Visit to a hire firm that rents drain survey equipment to contractors and councils.

They want a pipe inspection crawler robot: a wheeled machine on a cable that carries a camera through drains. They would take 300 a year. Hirers get half an hour of instruction, so expect hard use.

**Pipes and access**
- Bores from 400 to 1,000 mm, often silted, with lumps up to 40 mm high to pass over.
- The lens must reach the middle of 500 and 600 mm pipes. The height is set from the desk in 15 s or less, end to end.
- It goes down a 600 mm manhole on a rope and must land on its wheels. From a single hook it must hang level.
- 28 kg at most.

**Work**
- 25 m/min, towing cable that drags with up to 120 N.
- The camera looks ahead and square at the wall all round, and follows a joint full circle in 12 s.
- A second view back along the cable.
- 1,400 lm of light.

**Water**
- IP68, at 10 m depth. The crew must see before each descent whether it is still tight.

**Their reels stay**
- 48 V DC, up to 10 A, with data on the same pair. Allow about 320 W at full effort.
- The matching socket screws into an M22 x 1.5 thread.
- The cable may be hauled with 1,500 N to recover a stuck machine.

**Abuse and service**
- It gets set down from 50 mm onto its wheels and driven into walls at full push.
- Tyres are changed on site with hexagon keys.
- At the depot, a damaged camera head is exchanged without opening any sealed space.

---

**What the pipe and the hirer ask**

1. **Envelope.** The 400 mm pipe sets the cross-section. I settle on 294 mm over the tyres and 292 mm high with the camera down, valve included. That section fits a 354 mm circle, so the 600 mm manhole is easy if the machine hangs nose down. It is 655 mm long, so level it needs a shaft of about 700 mm.

2. **Load cases.**
   - Set-down from 50 mm: about 1.14 kN on each of four tyres, an estimate that depends on the rubber's give.
   - Wall contact: 300 N, the full thrust.
   - Recovery: 750 N on each of two tail eyes.
   - Lifting: 720 N, three times the weight.
   - A hand on the guard: 140 N down, since 235 N x 98 / 295 = 78 N already tips the machine.

**Getting grip in a round, silted pipe**

3. **Four 200 mm wheels, two 100 mm wheels between them.** Tracks would touch a round pipe only along their outer edges, and one shed belt ends the survey. The tyre's 16 mm crown ends 135 mm from the centreline, then tapers. A full-width crown would lift the crawler 12 mm in the 400 mm pipe. The small wheels hang 50 mm over a flat floor, 9 mm below the hull, so a high ridge meets driven rubber.

4. **One motor a side, steering by speed difference.** The motors are 115 mm long and cannot lie across the hull's 68 mm bay, so they lie lengthwise and turn the rear axles through 15:30 bevel gears. Five 52-tooth gears of module 1.25 carry the drive forward. Chains would need tensioners in a sealed case. Each side gives 10 N m, or 100 N at the tyre, and 15 N m at its peak. At a friction of 0.6 one side grips with 0.6 x 235 / 2 = 71 N, so wheels slip before motors stall.

5. **Axles for the set-down.** Two NJ 202 roller bearings sit 24 mm apart, with the crown's edge 70.5 mm beyond the outer one. That bearing sees 1.14 x 94.5 / 24 = 4.5 kN, against a static rating of 10.2 kN. The 15 mm axle is 420 stainless, hardened where the seals run.

**Keeping 10 m of water out**

6. **Nitrogen at 0.4 bar in three separate spaces: hull, head and pod.** Each axle has a wiper against grit, a pressure seal against water and an X-ring against gas loss. A green lamp under the pod shows that all three hold their pressure. The sensors in hull and head alone would leave it lit over a leaking pod, so an absolute pressure switch in the pod's rear room lies in series with it. Filled at 20 degrees C the pod holds 1.41 bar absolute, and at -10 degrees C 1.41 x 263 / 293 = 1.27 bar; leaked out, it holds 1.05 bar at most. The switch closes above 1.15 bar. A warm pod reads high, so the crew must look before the lamps are switched on.

**Raising the lens without moving it back**

7. **A scissor of 250 mm links, from 16.6 to 68 degrees.** The lens travels from 185 to 346 mm above the floor. A parallelogram with the same arms would carry the head 146 mm rearward. A single-stage column has only 74 mm between hull and lowered beam for a 161 mm stroke.

8. **Worm drive with a slip clutch.** The moving 3.4 kg (estimate) asks 33 N x 0.24 m = 8 N m at the bottom. Two 50 N gas springs on 29 mm levers take 2.9 N m of it. At the top they push with 6 N m against 3.1 N m of weight, so the worm must pull the lift down. With friction I estimate 11.5 N m there. The motor gives 0.8 x 50 x 0.35 = 14 N m. The worm's 4-degree lead holds the lift without a brake. The clutch slips at 16 N m when somebody leans on the head, which limits worm thrust to 16 / 0.025 = 640 N.

**Looking all round**

9. **Endless roll, then 90 degrees of tilt each way.** A pan-and-tilt head would have to unwind its cable after each joint. A twelve-way slip ring avoids that. Both axes use the same 16 mm gearmotor: 18:50 gives 39 degrees/s and 0.6 N m in roll; 18:72 gives 27 degrees/s and 0.8 N m in tilt. Even the whole 1.5 kg head hung 30 mm off its axis would need only 0.44 N m, before seal drag.

10. **Light in two places.** Four lamps round the lens turn with it. Two larger ones sit in a pod on the beam and light the pipe ahead. A sealed camera with its own lamps looks back.

11. **A guard ahead of the glass.** A hardened 420 bow, 10 x 5 mm, runs 55 mm ahead of the faceplate on 8 mm stainless arms. The arms stand on the hull, so a flat wall does not load the lift.

**Making 300 a year**

- *Housings, side covers, lid, beam and rails:* 6061, milled from billet, plate or bar; the head's round housing and cap are turned first. Casting tools would serve few parts, and porous walls could leak gas. Pockets get cutter radii; the worm frame and motor mount have both bearing seats of a shaft bored in line.
- *Axles, scissor pins, hubs, spindle:* turned stainless; seal tracks are ground.
- *Drive gears:* 42CrMo4, hobbed, hardened and ground in the bore. The bevel pinions' teeth are milled on their own hollow shafts.
- *Head gears:* brass and bronze, with stainless pinions; lightly loaded and dry.
- *Links, guard arms and bow, sheet parts:* laser-cut. Links and arms are then drilled.
- *Tyres:* solid nitrile, cured onto 6061 rims.
- *Worm guard:* sintered nylon.
- *Bought:* motors, bevel and worm wheels, bearings, seals, gas springs, cameras, slip ring, sockets, valves and the pod's pressure switch.

**Assembly and service**

1. Fit axles and gears to the hull, then covers and seal carriers.
2. Fit the bevel wheels, then lower both motors and pinions as one unit. Add the boards; the leads of motors and lid plug in from above.
3. Build the lift gearbox, bolt it to the lid and close the hull.
4. Build the head from the fork rearward and close it.
5. Fit springs, rails, links and guard arms, then the beam with its pod.
6. Hang the head under the beam on two pins and four screws. A 6 mm cable with a plug at each end makes one loose turn between gearbox and head.
7. Add guard bow and wheels. Fill with nitrogen and test under water.

A large tyre comes off with its rim after four M5 screws. A small one follows after one M6 screw, once the large ones beside it are off. The head comes off still filled, after two plugs and four screws.

**Check against the brief**

- 400 to 1,000 mm bores: met; the smallest is 354 mm.
- Lens centred at 500 and 600 mm: met, from 458 to 743 mm. In a 1,000 mm pipe it sits 135 mm below the middle.
- Height change in 15 s: 51.5 degrees at 4.2 degrees/s takes 12.3 s; met.
- 40 mm lumps: met when straddled, with 50 mm on a flat floor; climbing one with a wheel is to be tested.
- 600 mm manhole: met nose down. Landing on its wheels and hanging level rest on an estimated centre of mass; to be tested. The tail eyes lie only 3 mm above it, so they must move if it proves higher.
- 28 kg: estimated at 24 kg; to be weighed.
- 25 m/min: met, 51 rpm gives 32 m/min.
- 120 N of drag: the motors give 200 N, but the tyres need a friction of 0.51. To be tested on grease. Ballast up to 28 kg would only bring that to 0.44, so a tread with more grip must be worked out.
- All-round view: a full circle takes 9.2 s, but a guard arm hides a strip of wall on each side. Missed at any one lift height. One circle in two arcs shows the whole joint: the floor between the arms from the lowest lift, then the rest from 35 mm higher, where 30 mm would just uncover the strips. The lift turns 8.6 degrees for that, 8.6 / 4.2 = 2 s, so 9.2 + 2 = 11.2 s against 12 s; close, so to be tested. Question to the firm: will that do, or shall the guard turn with the head, where walls would load the lift? Rear view: met.
- 1,400 lm: about 1,700 lm estimated; to be tested.
- IP68 at 10 m: to be tested. Tightness signal: met for hull, head and pod.
- Reel: M22 x 1.5 met; 6.7 A at the peak, about 320 W; met. Data on the same pair: a power-line modem is fitted, but its match with their reels is not shown; the firm must name the signal they use.
- 1,500 N haul: 750 N on an M6 eye is 37 MPa in its thread; the ring and pull-out from the hull to be tested.
- 50 mm set-down: bearings have margin on four wheels, and the axle bends with 1,140 x 70.5 / 331 = 243 MPa, where annealed 420 yields at about 345 MPa. The notches of its keyways and landing on one wheel are not covered; both to be worked out, then tested.
- Full push into a wall: to be tested.
- Tyre change and head exchange: met.

Weak spots, all still open:
- There is no wheel brake. With its motors only shorted the crawler would creep on a slope, and beside an open manhole it could drop on somebody below, so the drivers hold both motors in place by their encoders; the tyres slip at 7.1 N m a side, under the rated 10. Without power or on grease only the cable stops it, so hirers must be taught to make the cable fast when the crawler stands near a manhole, and to let nobody be below. A brake on each motor that grips when power fails must be worked out before release.
- Starting the lift down from its top has the least torque in hand, 14 N m against an estimated 11.5. If measurement shows less in hand, weaker gas springs must go in.
- The spring studs pass the gearbox at 0.9 mm, so bent links will rub. The gearbox sides need a relief along the studs' path.

The motor hold is part of the drivers' program, and no crawler goes out on hire without it. The guard stays as drawn until the firm has answered.

design.py (build123d, millimetres) builds the pieces and their assembly, and ends with product, the parts list, where each made piece names the folder of its shop programs. Part 1 of 5:

FILE: design.py
"""Tethered pipe inspection crawler: six driven wheels, scissor lift, roll-and-tilt camera head, lamp pod and guard.

It faces -y. Left and right are as seen from the front.
"""
import math

from build123d import *


X, Y, Z = Vector(1, 0, 0), Vector(0, 1, 0), Vector(0, 0, 1)
SIDES = (-1, 1)
BASE = (Align.CENTER, Align.CENTER, Align.MIN)


def pairs(x, ys):
    return [(s * x, y) for y in ys for s in SIDES]


def ring_of(d, count, start=45):
    return [(d / 2 * math.cos(a := math.radians(start + 360 * k / count)), d / 2 * math.sin(a)) for k in range(count)]


# ---- Shop standards
PITCH = {2: 0.4, 2.5: 0.45, 3: 0.5, 4: 0.7, 5: 0.8, 6: 1, 8: 1.25, 12: 1.5, 16: 1.5, 17: 1, 22: 1.5}
TAP_DRILL = {2: 1.6, 2.5: 2.05, 3: 2.5, 4: 3.3, 5: 4.2, 6: 5, 8: 6.8, 12: 10.5, 16: 14.5, 22: 20.5}
CLEAR = {2: 2.4, 2.5: 2.9, 3: 3.4, 4: 4.5, 5: 5.5, 6: 7}
COUNTERBORE = {2.5: 5, 3: 6, 4: 8}
FIT = 0.05  # off a shaft that slips or runs
PRESS = 0.04  # onto a bush that is pressed
TIGHT = 0.01  # onto a shaft under a ball bearing, k5 to m5; the outer rings slip into H7 bores
PLAY = 0.1  # end float
LEAD = 0.5  # lead-in chamfer
EDGE_BREAK = 0.4  # where a hand meets a piece that is too long to be tumbled
BEND = 3.3  # radius of a cable's bends, in diameters
CORD, CORD_WIDE, CORD_DEEP = 2, 2.7, 1.5  # O-rings of the hull, and their groove
FINE_CORD, FINE_WIDE, FINE_DEEP = 1.5, 2.1, 1.15  # O-rings of head and pod
PORT_D, PORT_RING = 5, 7  # the port of the pressure lamp's leads, and the bore of the O-ring round it
X_CORD, X_DEEP, X_WIDE = 1.78, 1.55, 2  # X-rings, which seal both ways, and their groove, measured from the shaft
SEAL_GAP = 0.3  # on the diameter, between a shaft and the lands of its X-ring
VALVE_SEAL = (8.7, 14, 1)  # bonded seal M8. Hull, head and pod are filled one by one with nitrogen at 0.4 bar gauge, and bear 10 m of water.
LEAD_SLEEVE = (1.2, 2, 6)  # on a lead where it passes a plate

# ---- Hull; its origin is the middle of the front axle
TYRE_D = 200
AXLE_Z = TYRE_D / 2
GEAR_MODULE, GEAR_TEETH, GEAR_WIDE = 1.25, 52, 9
GEAR_STEP = GEAR_MODULE * GEAR_TEETH
GEARS_Y = [k * GEAR_STEP for k in range(5)]
AXLES_Y, IDLERS_Y = GEARS_Y[::2], GEARS_Y[1::2]
WHEELBASE = AXLES_Y[-1]
HULL_X, HULL_Z, HULL_CORNER, HULL_EDGE = 57, 41, 12, 1
HULL_FRONT = -46
HULL_BACK, TAIL_CORNER = 316, 6
NOSE_X, NOSE_Y, BELLY_Z = 42, -36, -30
HORN_EDGE, HORN_REBATE = 2.5, (4, 2.5)
SUMP_Y = 195
BAY_X, BAY_FRONT, BAY_BACK, BAY_FLOOR, BAY_R = 34, -22, 293, -25, 11
RIB_Z, RIB_WIDE = -18, 10
CASE_X, CASE_R, WAIST_R, SEAL_LAND = 44.8, 34.5, 15, 1.2  # gear cases
COVER_T = 11
COVER_X = HULL_X + COVER_T
COVER_SCREWS = [(y, z) for z, y in pairs(24, (-39, 306)) + pairs(34, [y + GEAR_STEP / 2 for y in GEARS_Y[:-1]])]
LID_X, LID_T, LID_FRONT, LID_BACK = 47, 4, -35, 306
DECK_Z = HULL_Z - LID_T
LID_SCREWS = pairs(41.5, [BAY_FRONT + 45 * k for k in range(8)]) + pairs(28, (300.5,))
MAIN_BOARD, MAIN_BOARD_Y, MAIN_HOLES, BOARD_T = (62, 112, 6), 38, pairs(18, (-45, 45)), 1.6
MAIN_PLUGS = {"tether": (-9, 45.5), "head": (5, 44.5), "left motor": (-20.3, 36), "lift motor": (-5.8, 36), "lift reader": (4.7, 36), "right motor": (20.3, 36),
              "modem": (0, -51), "modem network": (5, 52.7), "head network": (26, 47), "rear camera": (-26, 47)}
POSTS = [(x, MAIN_BOARD_Y + y) for x, y in MAIN_HOLES]
LONG_POST, SHORT_POST = 25, 15
RELIEF_VALVE, TAIL_VALVE = pairs(20, (20,))
TAIL_EYES = pairs(40, (28,))  # with the lift down the eyes lie 3 mm over the centre of mass, so a lowered crawler lands on its wheels
STRAIN_EYE, LIFTING_EYE = (6, 12, 17, 16, 28, 17), (8, 13, 20, 20, 36, 18)  # thread, shank, collar, eye, ring, height of its centre; M8 to DIN 580

# ---- Axles and wheel drive
AXLE_D, KEY, KEY_LONG, HUB_KEY_LONG, WHEEL_KEY_X = 15, 5, 10, 12, 89.5  # DIN 6885 B keys; at 15 N m they bear 100 MPa in the gears and 83 in the hubs
# Two NJ 202 carry each axle, the ribs of their inner rings toward the gear, so each takes the thrust one way. A drop of 50 mm puts 1.14 kN on a tyre:
# from the crown's outer edge that is 4.5 kN on the outer bearing and 3.4 kN on the inner, against a static rating of 10.2 kN.
AXLE_BEARING, AXLE_SHOULDER = (15, 35, 11), 30
INNER_BEARING_X, WHEEL_BEARING_X, GEAR_HUB = 35, 59, 1
# From the water inward, with grease between: a wiper in the hub, a pressure seal that the water pushes onto its shoulder, and an X-ring for the gas
AXLE_SEAL, SEAL_STOP, GAS_SEAL_AT = (15, 25, 6), 6.5, 4.5
GAS_GROOVE, WIPER_GROOVE, WIPER_AT = (AXLE_D + 2 * X_DEEP, X_WIDE), (29.7, X_WIDE), 10.5
GEAR_X = INNER_BEARING_X + AXLE_BEARING[2] + GEAR_HUB
AXLE_END, AXLE_THREAD, AXLE_WASHER = 99, (6, 14), (6.4, 17, 3)  # all six ends are alike, so either wheel goes on any axle
IDLER_PIN, IDLER_PIN_X, IDLER_BUSH = (8, 24), 38, (8, 12, 12)  # ISO 2795 bush, H7 when pressed in
IDLER_SEAT, IDLER_JOURNAL = IDLER_PIN[0] + 0.03, IDLER_PIN[0] - 0.03
AXLE_SHIM = (25, 35, 0.3)  # chosen to leave the axle 0.05 to 0.15 of end float
CARRIER_D, CARRIER_NOSE, CARRIER_FLANGE, CARRIER_RING_SEAT, CARRIER_SCREWS = 54, (32, 14), 4, 0.8, ring_of(45, 4)
CARRIER_PILOT = WHEEL_BEARING_X + AXLE_BEARING[2] + AXLE_SHIM[2] - COVER_X  # the bearing stands out of the cover and centres the seal carrier
BEVEL_MODULE, BEVEL_PINION, BEVEL_WHEEL, BEVEL_FACE = 1.5, 15, 30, 7.5
BEVEL_X, BEVEL_KEY_X = 22, 28.5
# Each pinion runs in a 6903 and a 6802, 11.5 apart, and meshes 8.35 beyond the first. Its 880 N at the peak load them with 1520 and 640 N,
# against static ratings of 2550 and 1250 N. Its bore is clear of the gearhead's shaft, which gives it only torque.
PINION_BEARING, TAIL_BEARING, TAIL_BEARING_AT = (17, 30, 7), (15, 24, 5), 0.5
MOTOR_SHAFT, PINION_HUB_AT, KEYWAY_RUN_OUT = (8, 22), 2.5, 4
PINION_WASHER, PINION_SCREWS = (3.2, 9, 0.8), [(0, -7.5), (0, 7.5)]  # each washer laps the outer rings of both 6903
MOTOR_KEY, MOTOR_KEY_LONG, MOTOR_KEY_AT = 3, 16, 11  # 110 MPa at the peak; the key comes with the gearhead, a size above DIN 6885
MOTOR_X, MOTOR_Y, MOTOR_D, MOTOR_LONG, MOTOR_BOSS = 16.5, 214, 32, 115, 20
MOTOR_SCREWS = ring_of(27, 4)
DRIVE_PLATE_T, DRIVE_PLATE_TOP, DRIVE_PLATE_SCREWS = 4, 20, [(0, 15), *pairs(28, (-19,))]
MOUNT_DOWEL, DOWEL_SLIP, MOUNT_DOWELS = (4, 12), 4.02, pairs(29, (15.5,))
MOUNT_X, MOUNT_Y, MOUNT_BOTTOM, MOUNT_TOP = BAY_X - 0.5, MOTOR_Y + DRIVE_PLATE_T, BAY_FLOOR + 1, 25
MOUNT_T, MOUNT_FOOT_X, MOUNT_LONG, MOUNT_SEAT, MOUNT_FOOT_Z = 18, 16, 44, -27, -18
MOUNT_SCREWS = [(0, 26), (-8, 36), (8, 36)]
BEVEL_COVER_T, BEVEL_COVER_SCREWS, TETHER_CLIP = 1.5, pairs(29, (13,)), (-5, 13)
TETHER_D, TETHER_WAY, TETHER_GROMMET = 3.5, (0, 54), (4, 6.4, 9.5, BEVEL_COVER_T)  # grommet: bore, hole, outside, panel

# ---- Wheels
HUB_D, HUB_X, SPACER_X, WHEEL_X = 45, 74, 96, 119
SPANNER_HOLE, SPANNER_AT = (4, 4), 6
HUB_RECESS = (33, 9)  # dirt shield over the seal carrier
RIM_WIDE, WHEEL_SPIGOT, WHEEL_WEB, WHEEL_SCREWS = 26, 22, 6, ring_of(34, 4)
RIM_D, TYRE_WIDE, CROWN, SHOULDER_D, LUGS, TREAD = 120, 28, 16, 156, 18, 3
SMALL_TYRE_D, SMALL_WIDE, SMALL_CROWN = 100, 16, 9
SMALL_RIM_D, SMALL_SHOULDER_D, SMALL_LUGS, SMALL_LIP = 70, 84, 14, (11, 2)
SMALL_KEY_LONG, SMALL_KEY_X = 16, 92.5  # 69 MPa if a stone jams the wheel

# ---- Scissor lift
LINK, LINK_WIDE, LINK_T, LIFT_RISE = 250, 16, 4, 100
LINK_BELLY = 24  # of the inner links, at the centre pivot
LIFT_Y, LIFT_Z = 144, 153  # the driven shaft
LIFT_RANGE = (-7, 44.5)  # 161 mm of stroke
LIFT_ANGLE = math.degrees(math.asin(LIFT_RISE / LINK))
SPAN, SPAN_LOW, SPAN_HIGH = (LINK * math.cos(math.radians(LIFT_ANGLE + a)) for a in (0, *LIFT_RANGE))
SLIDER_Y, TOP_Z = LIFT_Y - SPAN, LIFT_Z + LIFT_RISE
CROSS_Y, CROSS_Z = LIFT_Y - SPAN / 2, LIFT_Z + LIFT_RISE / 2
PIVOT_D, PIVOT_BUSH, BUSH_FLANGE = 8, (8, 10, 5.5, 15), 1
# The links' front ends run on loose rollers. Their journals are thin, since drag in the slots wedges a raised scissor.
SLIDE_ROLLER, END_WASHER = (5, 10, 5.5, 15), (5.3, 15, 1.2)  # bore, tread, length and flange; ISO 7093 M5
FOOT_SEAT, FOOT_HEAD, FOOT_SINK = PIVOT_D + 0.03, 9, 0.7  # a foot pin is pressed in from the inside, until its head lies flush
# The wet bushes and the rollers are acetal, which grows 0.4% when soaked: pressed in, the bushes' bores close to 7.93 at the least
PIVOT_JOURNAL, ROLLER_JOURNAL, SLOT = PIVOT_D - 0.12, SLIDE_ROLLER[0] - 0.1, SLIDE_ROLLER[1] + 0.25
LINK_PLAY = 0.4  # at each end of the centre bushes and foot rollers: the widths across the scissor scatter by 0.6 in all
INNER_X = 42.7
OUTER_X = INNER_X + LINK_T + BUSH_FLANGE + LINK_PLAY
HULL_TOP = AXLE_Z + HULL_Z
RAIL_T, RAIL_HIGH, RAIL_FRONT, RAIL_BACK = 4, 22, -105, 61
RAIL_SCREW_Y = -88  # the nose of each rail hangs on its guard arm
BEAM_X, BEAM_Z, BEAM_FRONT = 36, 9, -100
BEAM_TAIL, TRACK_DEEP, TRACK_MOUTH = 11, 6, (6, 1.2)
CLIP_AT = (-23, -17)  # with the lift down, the loop's clip hangs over the bevel of the lift housing
CLIP_T, CLIP_REACH = 0.8, 9  # cable clips
EYE_WINDOW = (-21, 21, -76, -25, 9)  # the beam sinks past the lifting eye
TOMMY_D = 3.2  # a 3 mm pin through beam and top rod holds the rod while its screws are driven
EAR_X = INNER_X - BUSH_FLANGE - PLAY
STUD_ARM, STUD_D, STUD_REACH, SPRING_X, EYE_T = 60, 6, 9.5, 37, 3  # gas springs
SPRING_ROD_D, SPRING_TUBE_D = 3, 8  # the inner links swing past the tubes
SPRING_OPEN, SPRING_STROKE, EYE_LONG = 157, 50, 12  # they have stroke to spare at both stops of the lift
ANCHOR_Y, ANCHOR_Z, ANCHOR_T, ANCHOR_SINK = -20.5, 147.5, 12.5, 4
ANCHOR_SCREWS = pairs(20, (-29.5,))  # through the lid into the hull, outside its O-ring
ANCHOR_X = SPRING_X - EYE_T / 2 - PLAY
STUD_Y, STUD_Z = LIFT_Y - SPAN * STUD_ARM / LINK, LIFT_Z + LIFT_RISE * STUD_ARM / LINK
EYE_ROOM = EYE_T + 2 * PLAY

# ---- Lift gearbox, about the lift shaft
BOX_X, BOX_FRONT, BOX_BACK, BOX_TOP = 33, -62, 149, 54
BOX_FOOT = HULL_TOP - LIFT_Z
ROOM_X, ROOM_FRONT, ROOM_BACK, ROOM_R = 19, -32, 137, 8.5
BOX_SCREWS, BOX_SEAL = pairs(23.5, [-22 + 50 * k for k in range(4)]), 9  # the O-ring runs outside the screws
BOX_SINK, REAR_CAMERA_Z, BOX_SOCKET_Y = 5, 7, 124
REAR_SPIGOT, REAR_RING_AT, REAR_FLANGE, REAR_SCREWS = (12, 10), 4, 4, pairs(17.5, (3,))  # the screws lie off the axis, so the camera fits only upright
WORM_GUARD_R, WORM_GUARD_X, WORM_GUARD_WALL, WORM_GUARD_FLANGE, WORM_GUARD_SCREWS = 28.5, 11, 1.8, 2.5, pairs(23.5, (3,))
LOOM_D, LOOM_CLIP = 8, (23.5, 58)  # the five leads from the lid to the main board
LIFTING_EYE_Y = -46  # over the centre of mass
EYE_POST, EYE_POST_THREAD, EYE_POST_TOMMY = 40, (12, 16), (5, 12)  # the eye's opening begins 21 over the lowered beam, and its top stays under the pod's
M12_FACE, M8_FACE = (12, 8.1, 9), (8, 5.2, 7)  # thread, insert and depth of the round connectors, IEC 61076-2-101 and -104
LOOP_THREAD, LOOP_FLANGE, LOOP_CUPS = (16, 15), 4, 4  # the sockets of the lift loop are mounted by M16 x 1.5
LOOP_PANEL, LOOP_NOSE, LOOP_TAIL, LOOP_NUT = 4, 10, 9, (19, 3)
LOOP_COLLAR, LOOP_FLATS = (20, 3), 18  # the flats lie in a pocket, which points the socket's key, and so the elbow, forward
LOOP_D, LOOP_PLUG_LONG, LOOP_ELBOW = 6, 38, (19, 31)
SHAFT_D, SHAFT_SQUARE, SHAFT_BUSH = 12, 8, (12, 14, 7, 20)  # the flanks of the squares bear 130 MPa when the clutch slips
SHAFT_NOSE, SHAFT_CONE = 10.8, 2  # behind each square a cone of 16 degrees leads the seals on, ISO 3601-2; tumbling rounds its edges
# On each side, under the sleeve that keeps dirt off: a pressure seal to the water, a washer, and an X-ring for the gas
SHAFT_SEAL, SHAFT_WASHER, SHAFT_GLAND = (12, 20, 5), (12.2, 19.9, 1), (SHAFT_D + 2 * X_DEEP, X_WIDE)
GLAND_X = BOX_X - SHAFT_SEAL[2] - SHAFT_WASHER[2]
CROSS_PIN, CROSS_PIN_X = (5, 26), 10.2
# Slip clutch: the nut is set to 16 N m, about 4200 N on two greased faces. The lift's weight, less its gas springs, asks 5.3 N m at most.
CLUTCH_D, CLUTCH_T, CLUTCH_SEAT, CLUTCH_FLATS, WHEEL_FACE = 41, 3, 22, 18.2, 4
DISC_SPRING, DISC_CONE, CLUTCH_NUT = (18.3, 35.5, 2), 0.3, (17, 28, 5)  # DIN 2093 A 35.5, whose cone is 0.8 high when free; KM 3, M17 x 1
CLUTCH_NUT_X = WHEEL_FACE + CLUTCH_T + DISC_SPRING[2] + DISC_CONE
WORM_MODULE, WORM_D, WORM_TEETH, WORM_HALF = 1, 14, 50, 10
WORM_Z = (WORM_D + WORM_MODULE * WORM_TEETH) / 2
WORM_LEAD = math.pi * WORM_MODULE
WORM_HELIX = math.degrees(math.atan(WORM_MODULE / WORM_D))  # under 5 degrees: it locks
WORM_ROOT, WORM_GAP = WORM_D - 2.5 * WORM_MODULE, 0.7
WORM_WHEEL_D, HOB_R = 53.5, WORM_D / 2 + 1.25 * WORM_MODULE  # the wheel is throated: 220 MPa along the line of contact at 5.3 N m, 380 when the clutch slips
WORM_BEARING, WORM_SHOULDER, WORM_SCREW_Y, WORM_BORE_DEEP = (8, 22, 7), 21, 18, 14  # 608; the thrust is 640 N at most
WORM_END = WORM_SHOULDER + WORM_BEARING[2]
WORM_SHIM = (16, 22, 0.3)  # chosen to take up the end float
FRAME_BACK = WORM_END + WORM_SHIM[2]
FRAME_X, FRAME_Z, FRAME_SCREWS = 18.5, 13, pairs(14.3, (-13, 13))
WORM_PLATE_T, WORM_PLATE_SCREWS = 5, pairs(14.5, (0,))
LIFT_MOTOR_LONG, LIFT_MOTOR_BOSS, LIFT_MOTOR_SCREWS = 70, 12, pairs(9, (0,))
LIFT_READER_X, READER_HOLES, READER_EAR, READER_R = -15.5, pairs(5.5, (0,)), 2.5, 12.5
LIFT_MAGNET, MAGNET_X = (20, 27, 4), -13.7  # it is bonded to the clutch hub on the bench, so the shaft draws out freely

# ---- Guard
GUARD_Z, GUARD_X, ARM_T = 162, 63.5, 8
BOW_WIDE, BOW_T, BOW_END, BOW_BEND, BOW_CORNER_R, BOW_FRONT_R = 10, 5, -220, -249.5, 35, 92
BOW_SCREWS = pairs(GUARD_X, (-226, -241))
ARM_TIP, ARM_KNEE, ARM_HEEL, ARM_BACK, ARM_DEEP = -248, -157, -100, 96, 14
ARM_SEAM = 0.6
ARM_SCREWS_Y = [-20 + 35 * k for k in range(4)]
ARM_Z = HULL_TOP + RAIL_T

# ---- Head, about the crossing of its two axes
HEAD_Y, HEAD_Z = -192, 214
FORK_X, FORK_Z, FORK_FRONT, FORK_BACK, FORK_NOSE, FORK_HEEL = 36, 33, -30, 74, 9, 5
FORK_GAP, FORK_ROOT = 27, 42
CHEEK_T, CHEEK_EDGE = 12, 4
CHEEK_SINK, CHEEK_SEAL, CHEEK_WALL = 6.5, 8, 10
CHEEK_SCREWS = [(y, z) for z, y in pairs(29, (-17, 24, 65)) + [(0, -26), (0, 70)]]
BLOCK_X, BLOCK_Z, BLOCK_CROWN, BLOCK_FRONT, FACE_Y = 26, 35.5, 40, -28, -38
BLOCK_BACK, BLOCK_SWING = 34, 41
WINDOW_D, WINDOW_DISH = 31, 44
LAMPS, LAMP_D = pairs(17.5, (-17.5, 17.5)), 8
LASERS, LASER_D, LASER_LONG = [(0, -28.5), (0, 28.5)], 6.5, 7
FACE_SCREWS, FACE_SINK = pairs(14, (-30, 30)), 2.5
LAMP_BOARD_Y = BLOCK_FRONT - BOARD_T - PLAY
LAMP_BOARD_SCREWS, LAMP_BOARD_HOLE, LAMP_PLUG = [(0, -20.5), (0, 20.5)], 29.5, (-18.4, 5)
GLASS, GLASS_SEAT, LENS, LENS_SEAT = (35, 4), 1.2, (9.5, 5.5), 0.8
FACE_CORD, FACE_SEAL, FACE_GROOVE = 1.2, 1.5, (1.6, 0.9)
BRACKET_Y, BRACKET_T, BRACKET_SCREWS, ZOOM_SCREWS = -22, 1.5, pairs(19.6, (-9, 9)), [(0, -17), (0, 17)]
ZOOM_LONG, HEAT_PAD, PAD_GAP = 48, (24, 34, 2), 1.6  # the pad leads the zoom module's 4 W into the block with 3 K
TRUNNION_D, TRUNNION_X, TRUNNION_FLAT, TRUNNION_SCREW_X, WIRE_BORE = 12, 17.5, 5.2, 20.2, 8
PLUG_D, PLUG_FLAT, TRUNNION_BORE = 11, 4.8, 7  # a trunnion's inner end passes its seal and bearing without touching
TRUNNION_RING_X, TRUNNION_GROOVE = 24, (9.4, 1.4)  # an O-ring seals each trunnion in the block
LAMP_LEAD = (-15.9, 1)
TILT_BEARING, TILT_RELIEF = (12, 21, 5), (18, 0.3)  # 6801
TILT_GROOVE, TILT_SEAL_X = (TRUNNION_D + 2 * X_DEEP, X_WIDE), 28.9
TILT_BEARING_X = FORK_X - TILT_BEARING[2]
HEAD_MODULE, PINION_TEETH, IDLER_TEETH, TILT_TEETH, ROLL_TEETH = 0.5, 18, 65, 72, 50
HEAD_GEAR_WIDE, HEAD_GEAR_LONG, HUB_SCREW = 3, 8, 5.5
TILT_GEAR_X = FORK_X + 1
TILT_IDLER_Y = HEAD_MODULE * (TILT_TEETH + IDLER_TEETH) / 2
TILT_MOTOR_Y = TILT_IDLER_Y + HEAD_MODULE * (IDLER_TEETH + PINION_TEETH) / 2
TILT_MOTOR_X, TILT_PIN, STOP_PIN, PIN_DEEP, STOP_R, STOP_SWING = 31, (4, 14), (3, 14), 6, 13.5, 92  # the cheek cover keeps both pins in
HEAD_MOTOR_LONG, HEAD_MOTOR_BOSS, HEAD_MOTOR_SCREWS, MOTOR_WALL = 44, 6, [(0, -6), (0, 6)], 3
NODE_BOARD, NODE_HOLES, NODE_Y, NODE_SPACER = (38, 26, 4), pairs(12.5, (9,)), 31, 1.5
NODE_PLUGS = {"in": (-10.5, -9.4), "motor": (11, -9.4), "out": (15.4, -1.2), "reader": (4.6, 9.4), "lamps": (-4, 9.4)}

# ---- Roll unit: z runs rearward from the back of the fork, x is up
ROLL_Y = HEAD_Y + FORK_BACK
ROLL_BEARING = (20, 32, 7)  # 6804
ROLL_TRACK, ROLL_CORD, ROLL_GROOVE, ROLL_SEAL_AT = 22, 2.62, (26.6, 2.8), 7.2
SPINDLE_PILOT, SPINDLE_FLANGE, SPINDLE_SCREWS, SPINDLE_RING = 14, 4, ring_of(34, 4), 20
ROLL_SEAT, ROLL_SPACER = 10, 3
ROLL_GEAR_AT = ROLL_SEAT + 2 * ROLL_BEARING[2] + ROLL_SPACER
ROLL_GEAR_BORE, ROLL_KEY, ROLL_KEY_LONG = 16, 3, 6
ROLL_MAGNET, ROLL_MAGNET_AT = (11, 15, 4), 37.5  # gear, bearings and housing come off over it
DOG = (2, 2)  # width and depth at which the slip ring's rotor is driven by the spindle's slot
ROLL_CLIP_AT = ROLL_GEAR_AT + HEAD_GEAR_LONG
RETAINER_T, POST_X, ROLL_ROOM = 1.5, 14.5, 47  # an 8 mm nut driver passes between each post and the wall
ROLL_POSTS = pairs(POST_X, [x for x, _ in NODE_HOLES])
ROLL_PLATE_AT = ROLL_GEAR_AT + RETAINER_T + SHORT_POST
ROLL_MOTOR_AT = ROLL_PLATE_AT + MOTOR_WALL
ROLL_MOTOR_X = -HEAD_MODULE * (ROLL_TEETH + PINION_TEETH) / 2
SLIP_RING_D, SLIP_RING_SCREWS, ROLL_READER_R, READER_WAY = 12.5, [(0, -9.5), (0, 9.5)], 11, 19
SOCKET_D, SOCKET_AT, SOCKET_FLANGE, SOCKET_RING_AT = 52, 40, 8, 42.5
SOCKET_SCREWS, CARRIER_WAY = pairs(27.5, (-16, 16)), 5.5  # driven from the back, through cap and carrier
GUIDE_PIN, GUIDE_PINS = (5, 20), pairs(22, (-24,))  # they enter before the spigot, and only one way up
CARRIER, FLANGE_RELIEF = (64, 60, 4), 0.5  # the flanges at its ends stay clear of the beam
CARRIER_Y, CARRIER_LONG = ROLL_Y + SOCKET_AT, 62
NODE_AT = ROLL_MOTOR_AT + LONG_POST
CAP_AT, CAP_SPIGOT, CAP_FLANGE, CAP_LONG, CAP_FLOOR = SOCKET_AT + CARRIER_LONG, 5, 10, 19, 9.5
CAP_SOCKET, CAP_POD_SOCKET, CAP_VALVE = (-14, 0), (13, 9), (9, -13)
RING_COUPLER, RING_COUPLER_X = (12, 11, 4), 11
BEAM_SCREWS, BEAM_SINK, HEAD_PINS = pairs(23, (-48, -29)), 5, [(23, -70), (-23, -21)]

# ---- Lamp pod, about the middle of the seam behind its bezel
POD, POD_DEEP, BEZEL_T, POD_EDGE = (104, 52), 39, 5, 3
POD_Y, POD_Z = BEAM_FRONT + BEZEL_T, TOP_Z + BEAM_Z + POD[1] / 2
POD_LAMPS, POD_OPENING, EMITTERS = pairs(23, (0,)), 33, ring_of(17, 3, 0)
BEZEL_SCREWS, BEZEL_SINK = pairs(47.5, (0,)), 2.8
POD_GLASS, POD_FLOOR, POD_BOARD_D, REFLECTOR_HIGH = (36, 4), 13, 32, 9
POD_BOARD_SCREWS, POD_SCREWS = ring_of(23, 3, 60), pairs(8.5, (9,))
POD_WAY, POD_LAMP_WAY = 29, 9  # from the seam to valve, end screws and port; the way behind each board
POD_ROOM, POD_ROOM_FLOOR, POD_ROOM_SEAL, LAMP_COUPLER = (58, 22), 21, 2.3, (12, 5, 4)  # all leads are plugged in this room, from the back
POD_SWITCH, POD_SWITCH_X = (9, 6, 4), 11.5  # in the pressure lamp's feed: a leaking pod darkens the lamp
POD_COVER, POD_COVER_T, POD_COVER_Y, POD_COVER_SINK, POD_COVER_SCREWS = (94, 42), 6, 36, 2.5, pairs(29, (-15, 15))
POD_THREAD, POD_LEAD_D, POD_PLUG_LONG = (12, 6), 4, 30  # the sockets of the pod's lead are mounted by M12 x 1.5
BEAM_WEB, POD_LEAD_WAY = 4, (CAP_POD_SOCKET[0], 52)
BEAM_GROMMET = (POD_LEAD_D, 11, 13.5, BEAM_WEB)
SIGNAL_PORT, TWIN_LEAD = (-20.5, POD_Y + POD_WAY), (-0.35, 0.35)
SIGNAL_D, SIGNAL_X, SIGNAL_Z = 4, -23, 248


# ---- Features
def seat(point, out, x=None):
    """The place of something whose z axis points out of a face."""
    return Plane(origin=point, z_dir=out, x_dir=x or (Y if abs(out.X) > 0.9 else X)).location


def side(s, x, y, z, turn=0, inward=False):
    """A place on the left (-1) or right (1): z outward, x rearward and turned upward by turn."""
    return seat((s * x, y, z), X * (-s if inward else s), Y.rotate(Axis.X, turn))


def across(y):
    """A cross section at y; it is extruded forward."""
    return Plane.XZ.offset(-y)


def at_x(x, points):
    return [(x, y, z) for y, z in points]


def at_y(y, points):
    return [(x, y, z) for x, z in points]


def at_z(z, points, y0=0):
    return [(x, y0 + y, z) for x, y in points]


def rolled(points):
    """Places across the carrier, (x, z), in the frame of the roll unit."""
    return [(z, x) for x, z in points]


def broken(corners):
    """The points of a polygon; a third number chamfers that corner."""
    points = []
    for k, (u, v, *size) in enumerate(corners):
        if not size:
            points.append((u, v))
            continue
        for other in (corners[k - 1], corners[(k + 1) % len(corners)]):
            far = math.dist((u, v), other[:2])
            points.append((u + (other[0] - u) * size[0] / far, v + (other[1] - v) * size[0] / far))
    return points


def half_section(profile):
    """Radii and heights of a turned profile of (diameter, z) or (diameter, z, chamfer)."""
    return broken([(d / 2, *rest) for d, *rest in profile])


def section_of(profile):
    return Face(Wire.make_polygon([(r, 0, z) for r, z in half_section(profile)]))


def turn(profile, mode=Mode.ADD):
    revolve(section_of(profile), Axis.Z, mode=mode)


def tube(bore, d, long, edge=0.3):
    return [(bore, 0, edge), (d, 0, edge), (d, long, edge), (bore, long, edge)]


def outline(corners):
    add(Face(Wire.make_polygon([(u, v, 0) for u, v in broken(corners)])))


def panel(x0, x1, y0, y1, r=0, mode=Mode.ADD):
    with Locations(((x0 + x1) / 2, (y0 + y1) / 2)):
        if r:
            RectangleRounded(x1 - x0, y1 - y0, r, mode=mode)
        else:
            Rectangle(x1 - x0, y1 - y0, mode=mode)


def holes(points, out, steps):
    """Holes under points on a face that looks along out; steps are (diameter, depth) down the wall."""
    cutter = Solid.revolve(section_of([(0, -steps[0][1]), *[(d, -depth) for d, depth in steps], (0, -steps[-1][1])]), 360, Axis.Z)
    with Locations(*[seat(point, out) for point in points]):
        add(cutter, mode=Mode.SUBTRACT)


def drilled(points, out, d, depth):
    holes(points, out, [(d, 0), (d, depth)])


def pointed(points, out, d, depth):
    """Blind holes that end in the drill's point."""
    holes(points, out, [(d, 0), (d, depth), (0.1 * d, depth + 0.27 * d)])


def reamed(points, out, d, depth, lead=LEAD):
    holes(points, out, [(d + 2 * lead, 0), (d, lead), (d, depth)])


def tapped(points, out, size, depth, core=None):
    """A thread of that depth; its tap drill goes on for two pitches, or to the depth core."""
    holes(points, out, [(size, 0), (size, depth), (TAP_DRILL[size], depth), (TAP_DRILL[size], core or depth + 2 * PITCH[size])])


def countersunk(points, out, size, depth):
    head = 2.24 * size  # ISO 10642
    holes(points, out, [(head, 0), (CLEAR[size], (head - CLEAR[size]) / 2), (CLEAR[size], depth)])


def counterbored(points, out, size, sink, depth):
    holes(points, out, [(COUNTERBORE[size], 0), (COUNTERBORE[size], sink), (CLEAR[size], sink), (CLEAR[size], depth)])


def ring_grooves(points, out, bore):
    """Face grooves for fine O-rings of that bore."""
    with Locations(*[seat(point, out) for point in points]):
        add(Solid.revolve(section_of([(bore, 0), (bore, -FINE_DEEP), (bore + 2 * FINE_WIDE, -FINE_DEEP), (bore + 2 * FINE_WIDE, 0)]), 360, Axis.Z), mode=Mode.SUBTRACT)


def turned_groove(land, floor, wide, at):
    """The corners of a groove in a turned profile, with z rising."""
    return [(land, at - wide / 2), (floor, at - wide / 2), (floor, at + wide / 2), (land, at + wide / 2)]


def groove(plane, shape, middle, wide, deep):
    """An O-ring groove under the plane, along shape(middle)."""
    band = Face(shape(middle + wide / 2).outer_wire(), [shape(middle - wide / 2).outer_wire()])
    extrude(plane * band, deep, dir=-plane.z_dir, mode=Mode.SUBTRACT)


def key_floor(d, key):
    return d / 2 - 0.6 * key


def key_seat(d, key, long, z):
    """A DIN 6885 keyway in a shaft, toward +x."""
    with BuildSketch(Plane.YZ.offset(key_floor(d, key))) as slot:
        with Locations((0, z)):
            SlotOverall(long, key, rotation=90)
    extrude(slot.sketch, 2 * key, mode=Mode.SUBTRACT)


def key_roof(d, key):
    return key_floor(d, key) + key + 0.3


def keyway(d, key, start=-50):
    """A DIN 6885 keyway in a hub, toward +x."""
    with Locations((0, 0, start)):
        Box(key_roof(d, key), key, 100, align=(Align.MIN, Align.CENTER, Align.MIN), mode=Mode.SUBTRACT)


def flat(x, z0, z1):
    """A flat on a shaft, x from its axis."""
    with Locations((x + math.copysign(2, x), 0, (z0 + z1) / 2)):
        Box(4, 20, z1 - z0, mode=Mode.SUBTRACT)


def backlash(module):
    return 0.08 * module


def flank(module, teeth, shift=0, addendum=1):
    """Radius and half angle of an involute tooth at its root, and at the foot, middle and tip of its flank."""
    pitch, pressure = module * teeth / 2, math.radians(20)
    base, root, tip = pitch * math.cos(pressure), pitch + shift - 1.25 * module, pitch + shift + addendum * module
    thick = math.pi * module / 2 + 2 * shift * math.tan(pressure) - backlash(module)

    def half(r):
        roll = math.acos(min(base / r, 1))
        return thick / (2 * pitch) + math.tan(pressure) - pressure - math.tan(roll) + roll

    return [(r, half(r)) for r in (root, max(root, base), pitch + shift, tip)]


def gear_face(module, teeth):
    """The outline of a spur gear, with a tooth on +x."""
    root, foot, middle, tip = flank(module, teeth)
    edges = []

    def point(k, way, spot):
        angle = 2 * math.pi * k / teeth + way * spot[1]
        return (spot[0] * math.cos(angle), spot[0] * math.sin(angle), 0)

    for k in range(teeth):
        for way in SIDES:
            edges.append(Edge.make_three_point_arc(*[point(k, way, spot) for spot in (foot, middle, tip)]))
            if foot != root:
                edges.append(Edge.make_line(point(k, way, root), point(k, way, foot)))
        edges.append(Edge.make_three_point_arc(*[point(k, way, tip) for way in (-1, 0, 1)]))
        edges.append(Edge.make_line(point(k, 1, root), point(k + 1, -1, root)))
    return Face(Wire.combine(edges)[0])


def cut_teeth(module, teeth, long):
    extrude(Plane.XY.offset(-2) * gear_face(module, teeth), long + 4, dir=Z, mode=Mode.INTERSECT)


def tip_d(module, teeth):
    return module * (teeth + 2)


# ---- Outlines that several pieces share; grow moves them outward
HULL_SIDE = [(HULL_FRONT, -HULL_Z, HULL_CORNER), (HULL_BACK, -HULL_Z, HULL_CORNER), (HULL_BACK, HULL_Z, TAIL_CORNER), (HULL_FRONT, HULL_Z, HULL_CORNER)]


def gear_case(grow=0):
    with BuildSketch() as case:
        with Locations(*[(y, 0) for y in GEARS_Y]):
            Circle(CASE_R + grow)
        fillet([v for v in case.vertices() if abs(v.Y) > 1], WAIST_R - grow)
    return case.face()


def bay(grow=0):
    with BuildSketch() as opening:
        panel(-BAY_X - grow, BAY_X + grow, BAY_FRONT - grow, BAY_BACK + grow, BAY_R + grow)
    return opening.face()


def lift_room(grow=0):
    with BuildSketch() as opening:
        panel(-ROOM_X - grow, ROOM_X + grow, ROOM_FRONT - grow, ROOM_BACK + grow, ROOM_R + grow)
    return opening.face()


def cheek(grow=0):
    with BuildSketch() as shape:
        if grow:
            panel(FORK_FRONT - grow, FORK_BACK + grow, -FORK_Z - grow, FORK_Z + grow, CHEEK_WALL + 7 + grow)
        else:
            outline([(FORK_FRONT, -FORK_Z, FORK_NOSE), (FORK_BACK, -FORK_Z, FORK_HEEL), (FORK_BACK, FORK_Z, FORK_HEEL), (FORK_FRONT, FORK_Z, FORK_NOSE)])
    return shape.face()


def camera_section():
    with BuildSketch() as shape:
        Rectangle(2 * BLOCK_X, 3 * BLOCK_Z)
        for s in SIDES:
            with Locations((0, s * (BLOCK_Z - BLOCK_CROWN))):
                Circle(BLOCK_CROWN, mode=Mode.INTERSECT)
    return shape.face()


def lamp_pocket(grow=0):
    """A square under the four lamps, with a tab to each laser."""
    half, tab, reach = 22.5 + grow, 7 + grow, 30.5 + grow
    with BuildSketch() as shape:
        RectangleRounded(2 * half, 2 * half, 4 + grow)
        RectangleRounded(2 * tab, 2 * reach, 3.5 + grow)
        fillet([v for v in shape.vertices() if math.dist((abs(v.X), abs(v.Y)), (tab, half)) < 0.01], 4 - grow)
    return shape.face()


# ---- Hull
def make_hull():
    with BuildPart() as hull:
        with BuildSketch(Plane.YZ):
            outline(HULL_SIDE)
        extrude(amount=HULL_X, both=True)
        with Locations(*pairs(HULL_X, (HULL_FRONT,))):  # a rebate beside each cover takes a lever
            Box(*[2 * size for size in (*HORN_REBATE, HULL_Z)], mode=Mode.SUBTRACT)
        for end in (0, -1):
            chamfer(hull.faces().sort_by(Axis.X)[end].edges(), HULL_EDGE)
        with BuildSketch():  # the nose is cut back between the gear cases
            panel(-NOSE_X, NOSE_X, HULL_FRONT - 20, NOSE_Y, BAY_R)
            outline([(s * (NOSE_X + HORN_EDGE - y), HULL_FRONT + y) for s, y in ((-1, -1), (1, -1), (1, 2 * HORN_EDGE), (-1, 2 * HORN_EDGE))])
        extrude(amount=HULL_Z, both=True, mode=Mode.SUBTRACT)
        with BuildSketch(Plane.XY.offset(BELLY_Z)):  # belly channel
            panel(-NOSE_X + 1, NOSE_X - 1, HULL_FRONT - 20, SUMP_Y, BAY_R)
        extrude(amount=-HULL_Z, mode=Mode.SUBTRACT)
        deck = Plane.XY.offset(DECK_Z)
        with BuildSketch(deck):  # rebate for the lid
            panel(-LID_X, LID_X, HULL_FRONT, HULL_BACK)
        extrude(amount=LID_T, mode=Mode.SUBTRACT)
        rims = [e for e in hull.edges() if abs(e.center().Z) > HULL_Z - PLAY and abs(e.center().X) < LID_X + PLAY and e.center().Y < SUMP_Y + PLAY]  # of rebate and channel
        horns = hull.edges().filter_by(Axis.Z).group_by(Axis.Y)[0].sort_by(Axis.X)
        chamfer([*rims, horns[0], horns[-1]], EDGE_BREAK)
        with BuildSketch(Plane.YZ), Locations((NOSE_Y, BELLY_Z), (NOSE_Y, DECK_Z)):  # both edges of the nose are broken between its corners
            RegularPolygon(EDGE_BREAK, 4)
        extrude(amount=NOSE_X - BAY_R, both=True, mode=Mode.SUBTRACT)
        extrude(deck * bay(), DECK_Z - RIB_Z, dir=-Z, mode=Mode.SUBTRACT)
        with BuildSketch(Plane.XY.offset(RIB_Z)):  # two ribs stay, to carry the boards
            panel(-BAY_X, BAY_X, POSTS[0][1] + RIB_WIDE / 2, POSTS[-1][1] - RIB_WIDE / 2, BAY_R)
            panel(-BAY_X, BAY_X, POSTS[-1][1] + RIB_WIDE / 2, BAY_BACK, BAY_R)
        extrude(amount=BAY_FLOOR - RIB_Z, mode=Mode.SUBTRACT)
        with BuildSketch(Plane.XY.offset(BAY_FLOOR)):  # the motor mount slides to the end of this seat
            panel(-MOUNT_FOOT_X, MOUNT_FOOT_X, MOUNT_Y - 22, MOUNT_Y + MOUNT_LONG, BAY_R)
        extrude(amount=MOUNT_SEAT - BAY_FLOOR, mode=Mode.SUBTRACT)
        groove(deck, bay, SEAL_LAND + CORD_WIDE / 2, CORD_WIDE, CORD_DEEP)
        tapped(at_z(DECK_Z, LID_SCREWS + ANCHOR_SCREWS), Z, 4, 9)
        tapped(at_z(RIB_Z, POSTS), Z, 3, 6)
        tapped(at_z(MOUNT_SEAT, MOUNT_SCREWS, MOUNT_Y), Z, 4, 8)
        for s in SIDES:
            wall = Plane(side(s, HULL_X, 0, 0))
            extrude(wall * gear_case(), HULL_X - CASE_X, dir=X * -s, mode=Mode.SUBTRACT)
            groove(wall, gear_case, SEAL_LAND + CORD_WIDE / 2, CORD_WIDE, CORD_DEEP)
            axles = [(s * CASE_X, y, 0) for y in AXLES_Y]
            reamed(axles, X * s, AXLE_BEARING[1], CASE_X - INNER_BEARING_X)
            drilled(axles, X * s, AXLE_SHOULDER, CASE_X - BAY_X + 1)
            reamed([(s * CASE_X, y, 0) for y in IDLERS_Y], X * s, IDLER_PIN[0], CASE_X - IDLER_PIN_X + 1)
            tapped(at_x(s * HULL_X, COVER_SCREWS), X * s, 4, 8)
        tail = HULL_BACK - BAY_BACK + 1
        tapped([(0, HULL_BACK, 0)], Y, 22, 13, tail)  # tether socket, M22 x 1.5
        tapped(at_y(HULL_BACK, [RELIEF_VALVE, TAIL_VALVE]), Y, 8, 10, tail)
        tapped(at_y(HULL_BACK, TAIL_EYES), Y, 6, 14)
    return hull.part


def make_right_cover():
    with BuildPart() as cover:
        with BuildSketch():
            outline(HULL_SIDE)
        extrude(amount=COVER_T)
        chamfer(cover.edges().group_by(Axis.Z)[0], HULL_EDGE)
        chamfer(cover.edges().group_by(Axis.Z)[-1], HULL_EDGE)
        reamed([(y, 0, 0) for y in AXLES_Y], -Z, AXLE_BEARING[1], COVER_T)
        drilled([(y, 0, COVER_T) for y in AXLES_Y], Z, AXLE_BEARING[1] + 3.5, CARRIER_RING_SEAT)  # O-ring under the seal carrier
        reamed([(y, 0, 0) for y in IDLERS_Y], -Z, IDLER_PIN[0], 6)
        counterbored(at_z(COVER_T, COVER_SCREWS), Z, 4, COVER_T - 5, COVER_T)
        tapped([(y + u, v, COVER_T) for y in AXLES_Y for u, v in CARRIER_SCREWS], Z, 3, 7)
        tapped([(y, HULL_Z, GUARD_X - HULL_X) for y in ARM_SCREWS_Y], Y, 4, 12)
    return cover.part


def make_left_cover():
    right = make_right_cover()
    with BuildPart() as cover:
        mirror(right, Plane.XZ)
    return cover.part


def make_lid():
    with BuildPart() as lid:
        with BuildSketch():
            panel(-LID_X + PLAY, LID_X - PLAY, LID_FRONT, LID_BACK, 5)
        extrude(amount=LID_T)
        chamfer(lid.edges().filter_by(Plane.XY), EDGE_BREAK)
        under_box = Plane((0, LIFT_Y, LID_T))
        extrude(under_box * lift_room(), LID_T, dir=-Z, mode=Mode.SUBTRACT)
        groove(under_box, lift_room, BOX_SEAL, CORD_WIDE, CORD_DEEP)
        countersunk(at_z(LID_T, LID_SCREWS), Z, 4, LID_T)
        drilled(at_z(LID_T, BOX_SCREWS, LIFT_Y) + at_z(LID_T, ANCHOR_SCREWS), Z, CLEAR[4], LID_T)
        drilled(at_z(LID_T, [*WORM_GUARD_SCREWS, LOOM_CLIP], LIFT_Y), Z, 3, LID_T)  # M3, inside the O-ring
    return lid.part


def make_motor_mount():
    """It carries both pinions, and is the front wall of the bevel gears' room."""
    with BuildPart() as mount:
        with BuildSketch(across(MOUNT_T)):
            panel(-MOUNT_X, MOUNT_X, MOUNT_BOTTOM, MOUNT_TOP)
        extrude(amount=MOUNT_T)
        with BuildSketch(Plane.XY.offset(MOUNT_SEAT)) as foot:
            panel(-MOUNT_FOOT_X + FIT, MOUNT_FOOT_X - FIT, 0, MOUNT_LONG)
            fillet(foot.vertices().group_by(Axis.Y)[-1], BAY_R + 1)
        extrude(amount=MOUNT_FOOT_Z - MOUNT_SEAT)
        seats = at_y(MOUNT_T, pairs(MOTOR_X, (0,)))
        reamed(seats, Y, *PINION_BEARING[1:])
        reamed(at_y(MOUNT_T - PINION_BEARING[2], pairs(MOTOR_X, (0,))), Y, TAIL_BEARING[1], MOUNT_T)
        tapped(at_y(MOUNT_T, PINION_SCREWS), Y, 3, 6)
        tapped(at_y(0, DRIVE_PLATE_SCREWS), -Y, 4, 9)
        reamed(at_y(0, MOUNT_DOWELS), -Y, MOUNT_DOWEL[0], MOUNT_DOWEL[1] - DRIVE_PLATE_T + 1, 0.3)
        tapped(at_z(MOUNT_TOP, [*BEVEL_COVER_SCREWS, TETHER_CLIP]), Z, 3, 8)
        drilled(at_z(MOUNT_FOOT_Z, MOUNT_SCREWS), Z, CLEAR[4], MOUNT_FOOT_Z - MOUNT_SEAT)
    return mount.part


def make_drive_plate():
    """Both wheel motors are screwed to it before it is dowelled to the mount, so no screw breaks into a bearing seat."""
    motors = pairs(MOTOR_X, (0,))
    with BuildPart() as plate:
        with BuildSketch(across(DRIVE_PLATE_T)):
            panel(-MOUNT_X, MOUNT_X, MOUNT_BOTTOM, DRIVE_PLATE_TOP, 2)
        extrude(amount=DRIVE_PLATE_T)
        reamed(at_y(0, motors), -Y, MOTOR_BOSS, PINION_HUB_AT, 0.3)
        drilled(at_y(0, motors), -Y, TAIL_BEARING[0] + 2, DRIVE_PLATE_T)
        countersunk([(x + u, DRIVE_PLATE_T, v) for x, _ in motors for u, v in MOTOR_SCREWS], Y, 3, DRIVE_PLATE_T)
        drilled(at_y(0, DRIVE_PLATE_SCREWS), -Y, CLEAR[4], DRIVE_PLATE_T)
        reamed(at_y(DRIVE_PLATE_T, MOUNT_DOWELS), Y, DOWEL_SLIP, DRIVE_PLATE_T, 0.3)
    return plate.part


def make_bevel_cover():
    """It lies on the motor mount and keeps every lead off the bevel gears."""
    x, y = TETHER_WAY
    with BuildPart() as cover:
        with BuildSketch() as plan:
            panel(-MOUNT_X, MOUNT_X, 0, BAY_BACK - MOUNT_Y - 0.5)
            fillet(plan.vertices().group_by(Axis.Y)[-1], BAY_R)
            with Locations(TETHER_WAY):
                Circle(TETHER_GROMMET[1] / 2, mode=Mode.SUBTRACT)
            panel(x - TETHER_GROMMET[0] / 2, x + TETHER_GROMMET[0] / 2, y, BAY_BACK - MOUNT_Y, mode=Mode.SUBTRACT)  # the lead slips in from the edge
        extrude(amount=BEVEL_COVER_T)
        drilled(at_z(0, [*BEVEL_COVER_SCREWS, TETHER_CLIP]), -Z, CLEAR[3], BEVEL_COVER_T)
    return cover.part


# ---- Bevel gears; the apex is the origin, and the hub lies along +z
BEVEL_TOE = 1 - 2 * BEVEL_FACE / (BEVEL_MODULE * math.hypot(BEVEL_PINION, BEVEL_WHEEL))


def on_heel(teeth, mate, high, aside=0):
    """A point of the back cone, so high over the pitch circle."""
    cone = math.atan2(teeth, mate)
    return Vector(BEVEL_MODULE * teeth / 2 + high * math.cos(cone), aside, BEVEL_MODULE * mate / 2 - high * math.sin(cone))


def bevel_blank(teeth, mate):
    """The turned corners round the teeth: root and tip of the toe, tip and root of the heel."""
    root, tip = (on_heel(teeth, mate, k * BEVEL_MODULE) for k in (-1.35, 1))
    return [(2 * p.X, p.Z) for p in (root * BEVEL_TOE, tip * BEVEL_TOE, tip, root)]


def bevel_flank(teeth, mate, s):
    """One wall of a tooth gap on +x, at the heel: its root, and the foot, middle and top of its involute."""
    virtual = teeth * math.hypot(teeth, mate) / mate
    spots = [(r, math.pi / virtual - a) for r, a in flank(BEVEL_MODULE, virtual, addendum=1.2)]
    return [on_heel(teeth, mate, r * math.cos(a) - BEVEL_MODULE * virtual / 2, s * r * math.sin(a)) for r, a in spots]


def cut_bevel_teeth(teeth, mate):
    walls = [bevel_flank(teeth, mate, s) for s in SIDES]
    edges = [Edge.make_three_point_arc(*wall[1:]) for wall in walls] + [Edge.make_line(*wall[:2]) for wall in walls if wall[0] != wall[1]]
    heel = Wire.combine(edges + [Edge.make_line(walls[0][k], walls[1][k]) for k in (0, -1)])[0]
    gap = Solid.make_loft([heel.scale(k, about=(0, 0, 0)) for k in (BEVEL_TOE - 0.07, 1.03)], ruled=True)
    with PolarLocations(0, teeth, 180 / teeth):
        add(gap, mode=Mode.SUBTRACT)


PINION_BORE, PINION_SEAT, TAIL_SEAT = MOTOR_SHAFT[0] + PLAY, PINION_BEARING[0] + TIGHT, TAIL_BEARING[0] + TIGHT

PINION_SHOULDER, PINION_STEP, PINION_END = (WHEELBASE - y for y in (MOUNT_Y + MOUNT_T, MOUNT_Y + TAIL_BEARING_AT + TAIL_BEARING[2], MOTOR_Y + PINION_HUB_AT))
PINION_CONE, KEYWAY_END = bevel_blank(BEVEL_PINION, BEVEL_WHEEL)[1:], PINION_SHOULDER + KEYWAY_RUN_OUT / 2 + LEAD
DRIVE_PINION = [(PINION_BORE, PINION_CONE[0][1]), *PINION_CONE, (PINION_CONE[-1][0], PINION_SHOULDER), (PINION_SEAT, PINION_SHOULDER), (PINION_SEAT, PINION_STEP, 0.3),
                (TAIL_SEAT, PINION_STEP), (TAIL_SEAT, PINION_END, LEAD), (PINION_BORE, PINION_END, LEAD)]


def make_bevel_pinion():
    """Its teeth are cut on its own hollow shaft. The keyway runs out into a cross hole, short of the teeth."""
    with BuildPart() as gear:
        turn(DRIVE_PINION)
        cut_bevel_teeth(BEVEL_PINION, BEVEL_WHEEL)
        drilled([(PINION_SEAT, 0, KEYWAY_END)], X, KEYWAY_RUN_OUT, PINION_SEAT)
        keyway(MOTOR_SHAFT[0], MOTOR_KEY, KEYWAY_END)
    return gear.part


# ---- Axles and wheels; along an axle, z is the distance from the middle of the hull
def axle_profile(inner_end):
    collar = GEAR_X + GEAR_WIDE
    return [*inner_end, (AXLE_SEAT, collar), (19, collar), (19, WHEEL_BEARING_X), (AXLE_SEAT, WHEEL_BEARING_X), (AXLE_SEAT, TRACK_X), (AXLE_D, TRACK_X + 1),
            (AXLE_D, HUB_SEAT_X - 1), (AXLE_D - FIT, HUB_SEAT_X), (AXLE_D - FIT, AXLE_END, LEAD), (0, AXLE_END)]


AXLE_SEAT = AXLE_D + TIGHT
HUB_SEAT_X = HUB_X + HUB_RECESS[1]
TRACK_X, TRACK_END = WHEEL_BEARING_X + AXLE_BEARING[2], WHEEL_KEY_X - (HUB_KEY_LONG + KEY) / 2  # the hardened track of the seals
PLAIN_END = [(0, INNER_BEARING_X - LEAD), (AXLE_SEAT, INNER_BEARING_X - LEAD, LEAD)]
BEVEL_END = [(0, BEVEL_X - 3), (AXLE_D, BEVEL_X - 3, LEAD), (AXLE_D, BEVEL_X - 1.1), (14.3, BEVEL_X - 1.1), (14.3, BEVEL_X), (AXLE_D, BEVEL_X),  # DIN 471 groove
             (AXLE_D, INNER_BEARING_X - 1), (AXLE_SEAT, INNER_BEARING_X)]
FRONT_AXLE, REAR_AXLE = axle_profile(PLAIN_END), axle_profile(BEVEL_END)
GEAR_KEY_X = GEAR_X + (GEAR_WIDE - GEAR_HUB) / 2


def keyed_axle(profile):
    turn(profile)
    key_seat(AXLE_D, KEY, KEY_LONG + KEY, GEAR_KEY_X)
    key_seat(AXLE_D, KEY, 2 * (AXLE_END - TRACK_END), AXLE_END)
    tapped([(0, 0, AXLE_END)], Z, *AXLE_THREAD)


def make_front_axle():
    """The middle axles are the same."""
    with BuildPart() as axle:
        keyed_axle(FRONT_AXLE)
    return axle.part


def make_rear_axle():
    with BuildPart() as axle:
        keyed_axle(REAR_AXLE)
        key_seat(AXLE_D, KEY, HUB_KEY_LONG + KEY, BEVEL_KEY_X)
    return axle.part


AXLE_GEAR = [(AXLE_D, -GEAR_HUB, LEAD), (23, -GEAR_HUB, LEAD), (23, 0), *tube(AXLE_D, tip_d(GEAR_MODULE, GEAR_TEETH), GEAR_WIDE, LEAD)[1:]]
IDLER_GEAR = tube(IDLER_BUSH[1], tip_d(GEAR_MODULE, GEAR_TEETH), GEAR_WIDE, LEAD)


def make_axle_gear():
    with BuildPart() as gear:
        turn(AXLE_GEAR)
        cut_teeth(GEAR_MODULE, GEAR_TEETH, GEAR_WIDE)
        keyway(AXLE_D, KEY)
    return gear.part


def make_idler_gear():
    with BuildPart() as gear:
        turn(IDLER_GEAR)
        cut_teeth(GEAR_MODULE, GEAR_TEETH, GEAR_WIDE)
    return gear.part


IDLER_SHAFT = [(0, 0), (IDLER_SEAT, 0, LEAD), (IDLER_SEAT, CASE_X - IDLER_PIN_X - 1), (IDLER_JOURNAL, CASE_X - IDLER_PIN_X), (IDLER_JOURNAL, IDLER_PIN[1], LEAD), (0, IDLER_PIN[1])]


def make_idler_pin():
    with BuildPart() as pin:
        turn(IDLER_SHAFT)
    return pin.part


AXLE_LAND = AXLE_D + SEAL_GAP
SEAL_CARRIER = [(AXLE_LAND, CARRIER_PILOT, 0.3), (AXLE_BEARING[1] + FIT, CARRIER_PILOT), (AXLE_BEARING[1] + FIT, 0, 0.3), (CARRIER_D, 0), (CARRIER_D, CARRIER_FLANGE, LEAD),
                (CARRIER_NOSE[0], CARRIER_FLANGE), *turned_groove(CARRIER_NOSE[0], *WIPER_GROOVE, WIPER_AT), (*CARRIER_NOSE, LEAD), (AXLE_SEAL[1], CARRIER_NOSE[1], LEAD),
                (AXLE_SEAL[1], SEAL_STOP), (AXLE_LAND, SEAL_STOP), *turned_groove(AXLE_LAND, *GAS_GROOVE, GAS_SEAL_AT)[::-1]]


def make_seal_carrier():
    with BuildPart() as carrier:
        turn(SEAL_CARRIER)
        countersunk(at_z(CARRIER_FLANGE, CARRIER_SCREWS), Z, 3, CARRIER_FLANGE)
    return carrier.part


HUB_LONG, SPACER_LONG = SPACER_X - HUB_X, WHEEL_X - SPACER_X
WHEEL_HUB = [(HUB_RECESS[0], 0, LEAD), (HUB_D, 0, LEAD), (HUB_D, HUB_LONG, LEAD), (AXLE_D, HUB_LONG), (AXLE_D, HUB_RECESS[1], LEAD), HUB_RECESS]
WHEEL_SPACER = [(AXLE_D, 0, LEAD), (HUB_D, 0, LEAD), (HUB_D, SPACER_LONG, LEAD), (WHEEL_SPIGOT - FIT, SPACER_LONG), (WHEEL_SPIGOT - FIT, SPACER_LONG + WHEEL_WEB, LEAD),
                (CLEAR[6], SPACER_LONG + WHEEL_WEB), (CLEAR[6], AXLE_END - SPACER_X), (AXLE_D, AXLE_END - SPACER_X)]


def make_wheel_hub():
    with BuildPart() as hub:
        turn(WHEEL_HUB)
        keyway(AXLE_D, KEY)
        tapped(at_z(HUB_LONG, WHEEL_SCREWS), Z, 5, 8)
    return hub.part
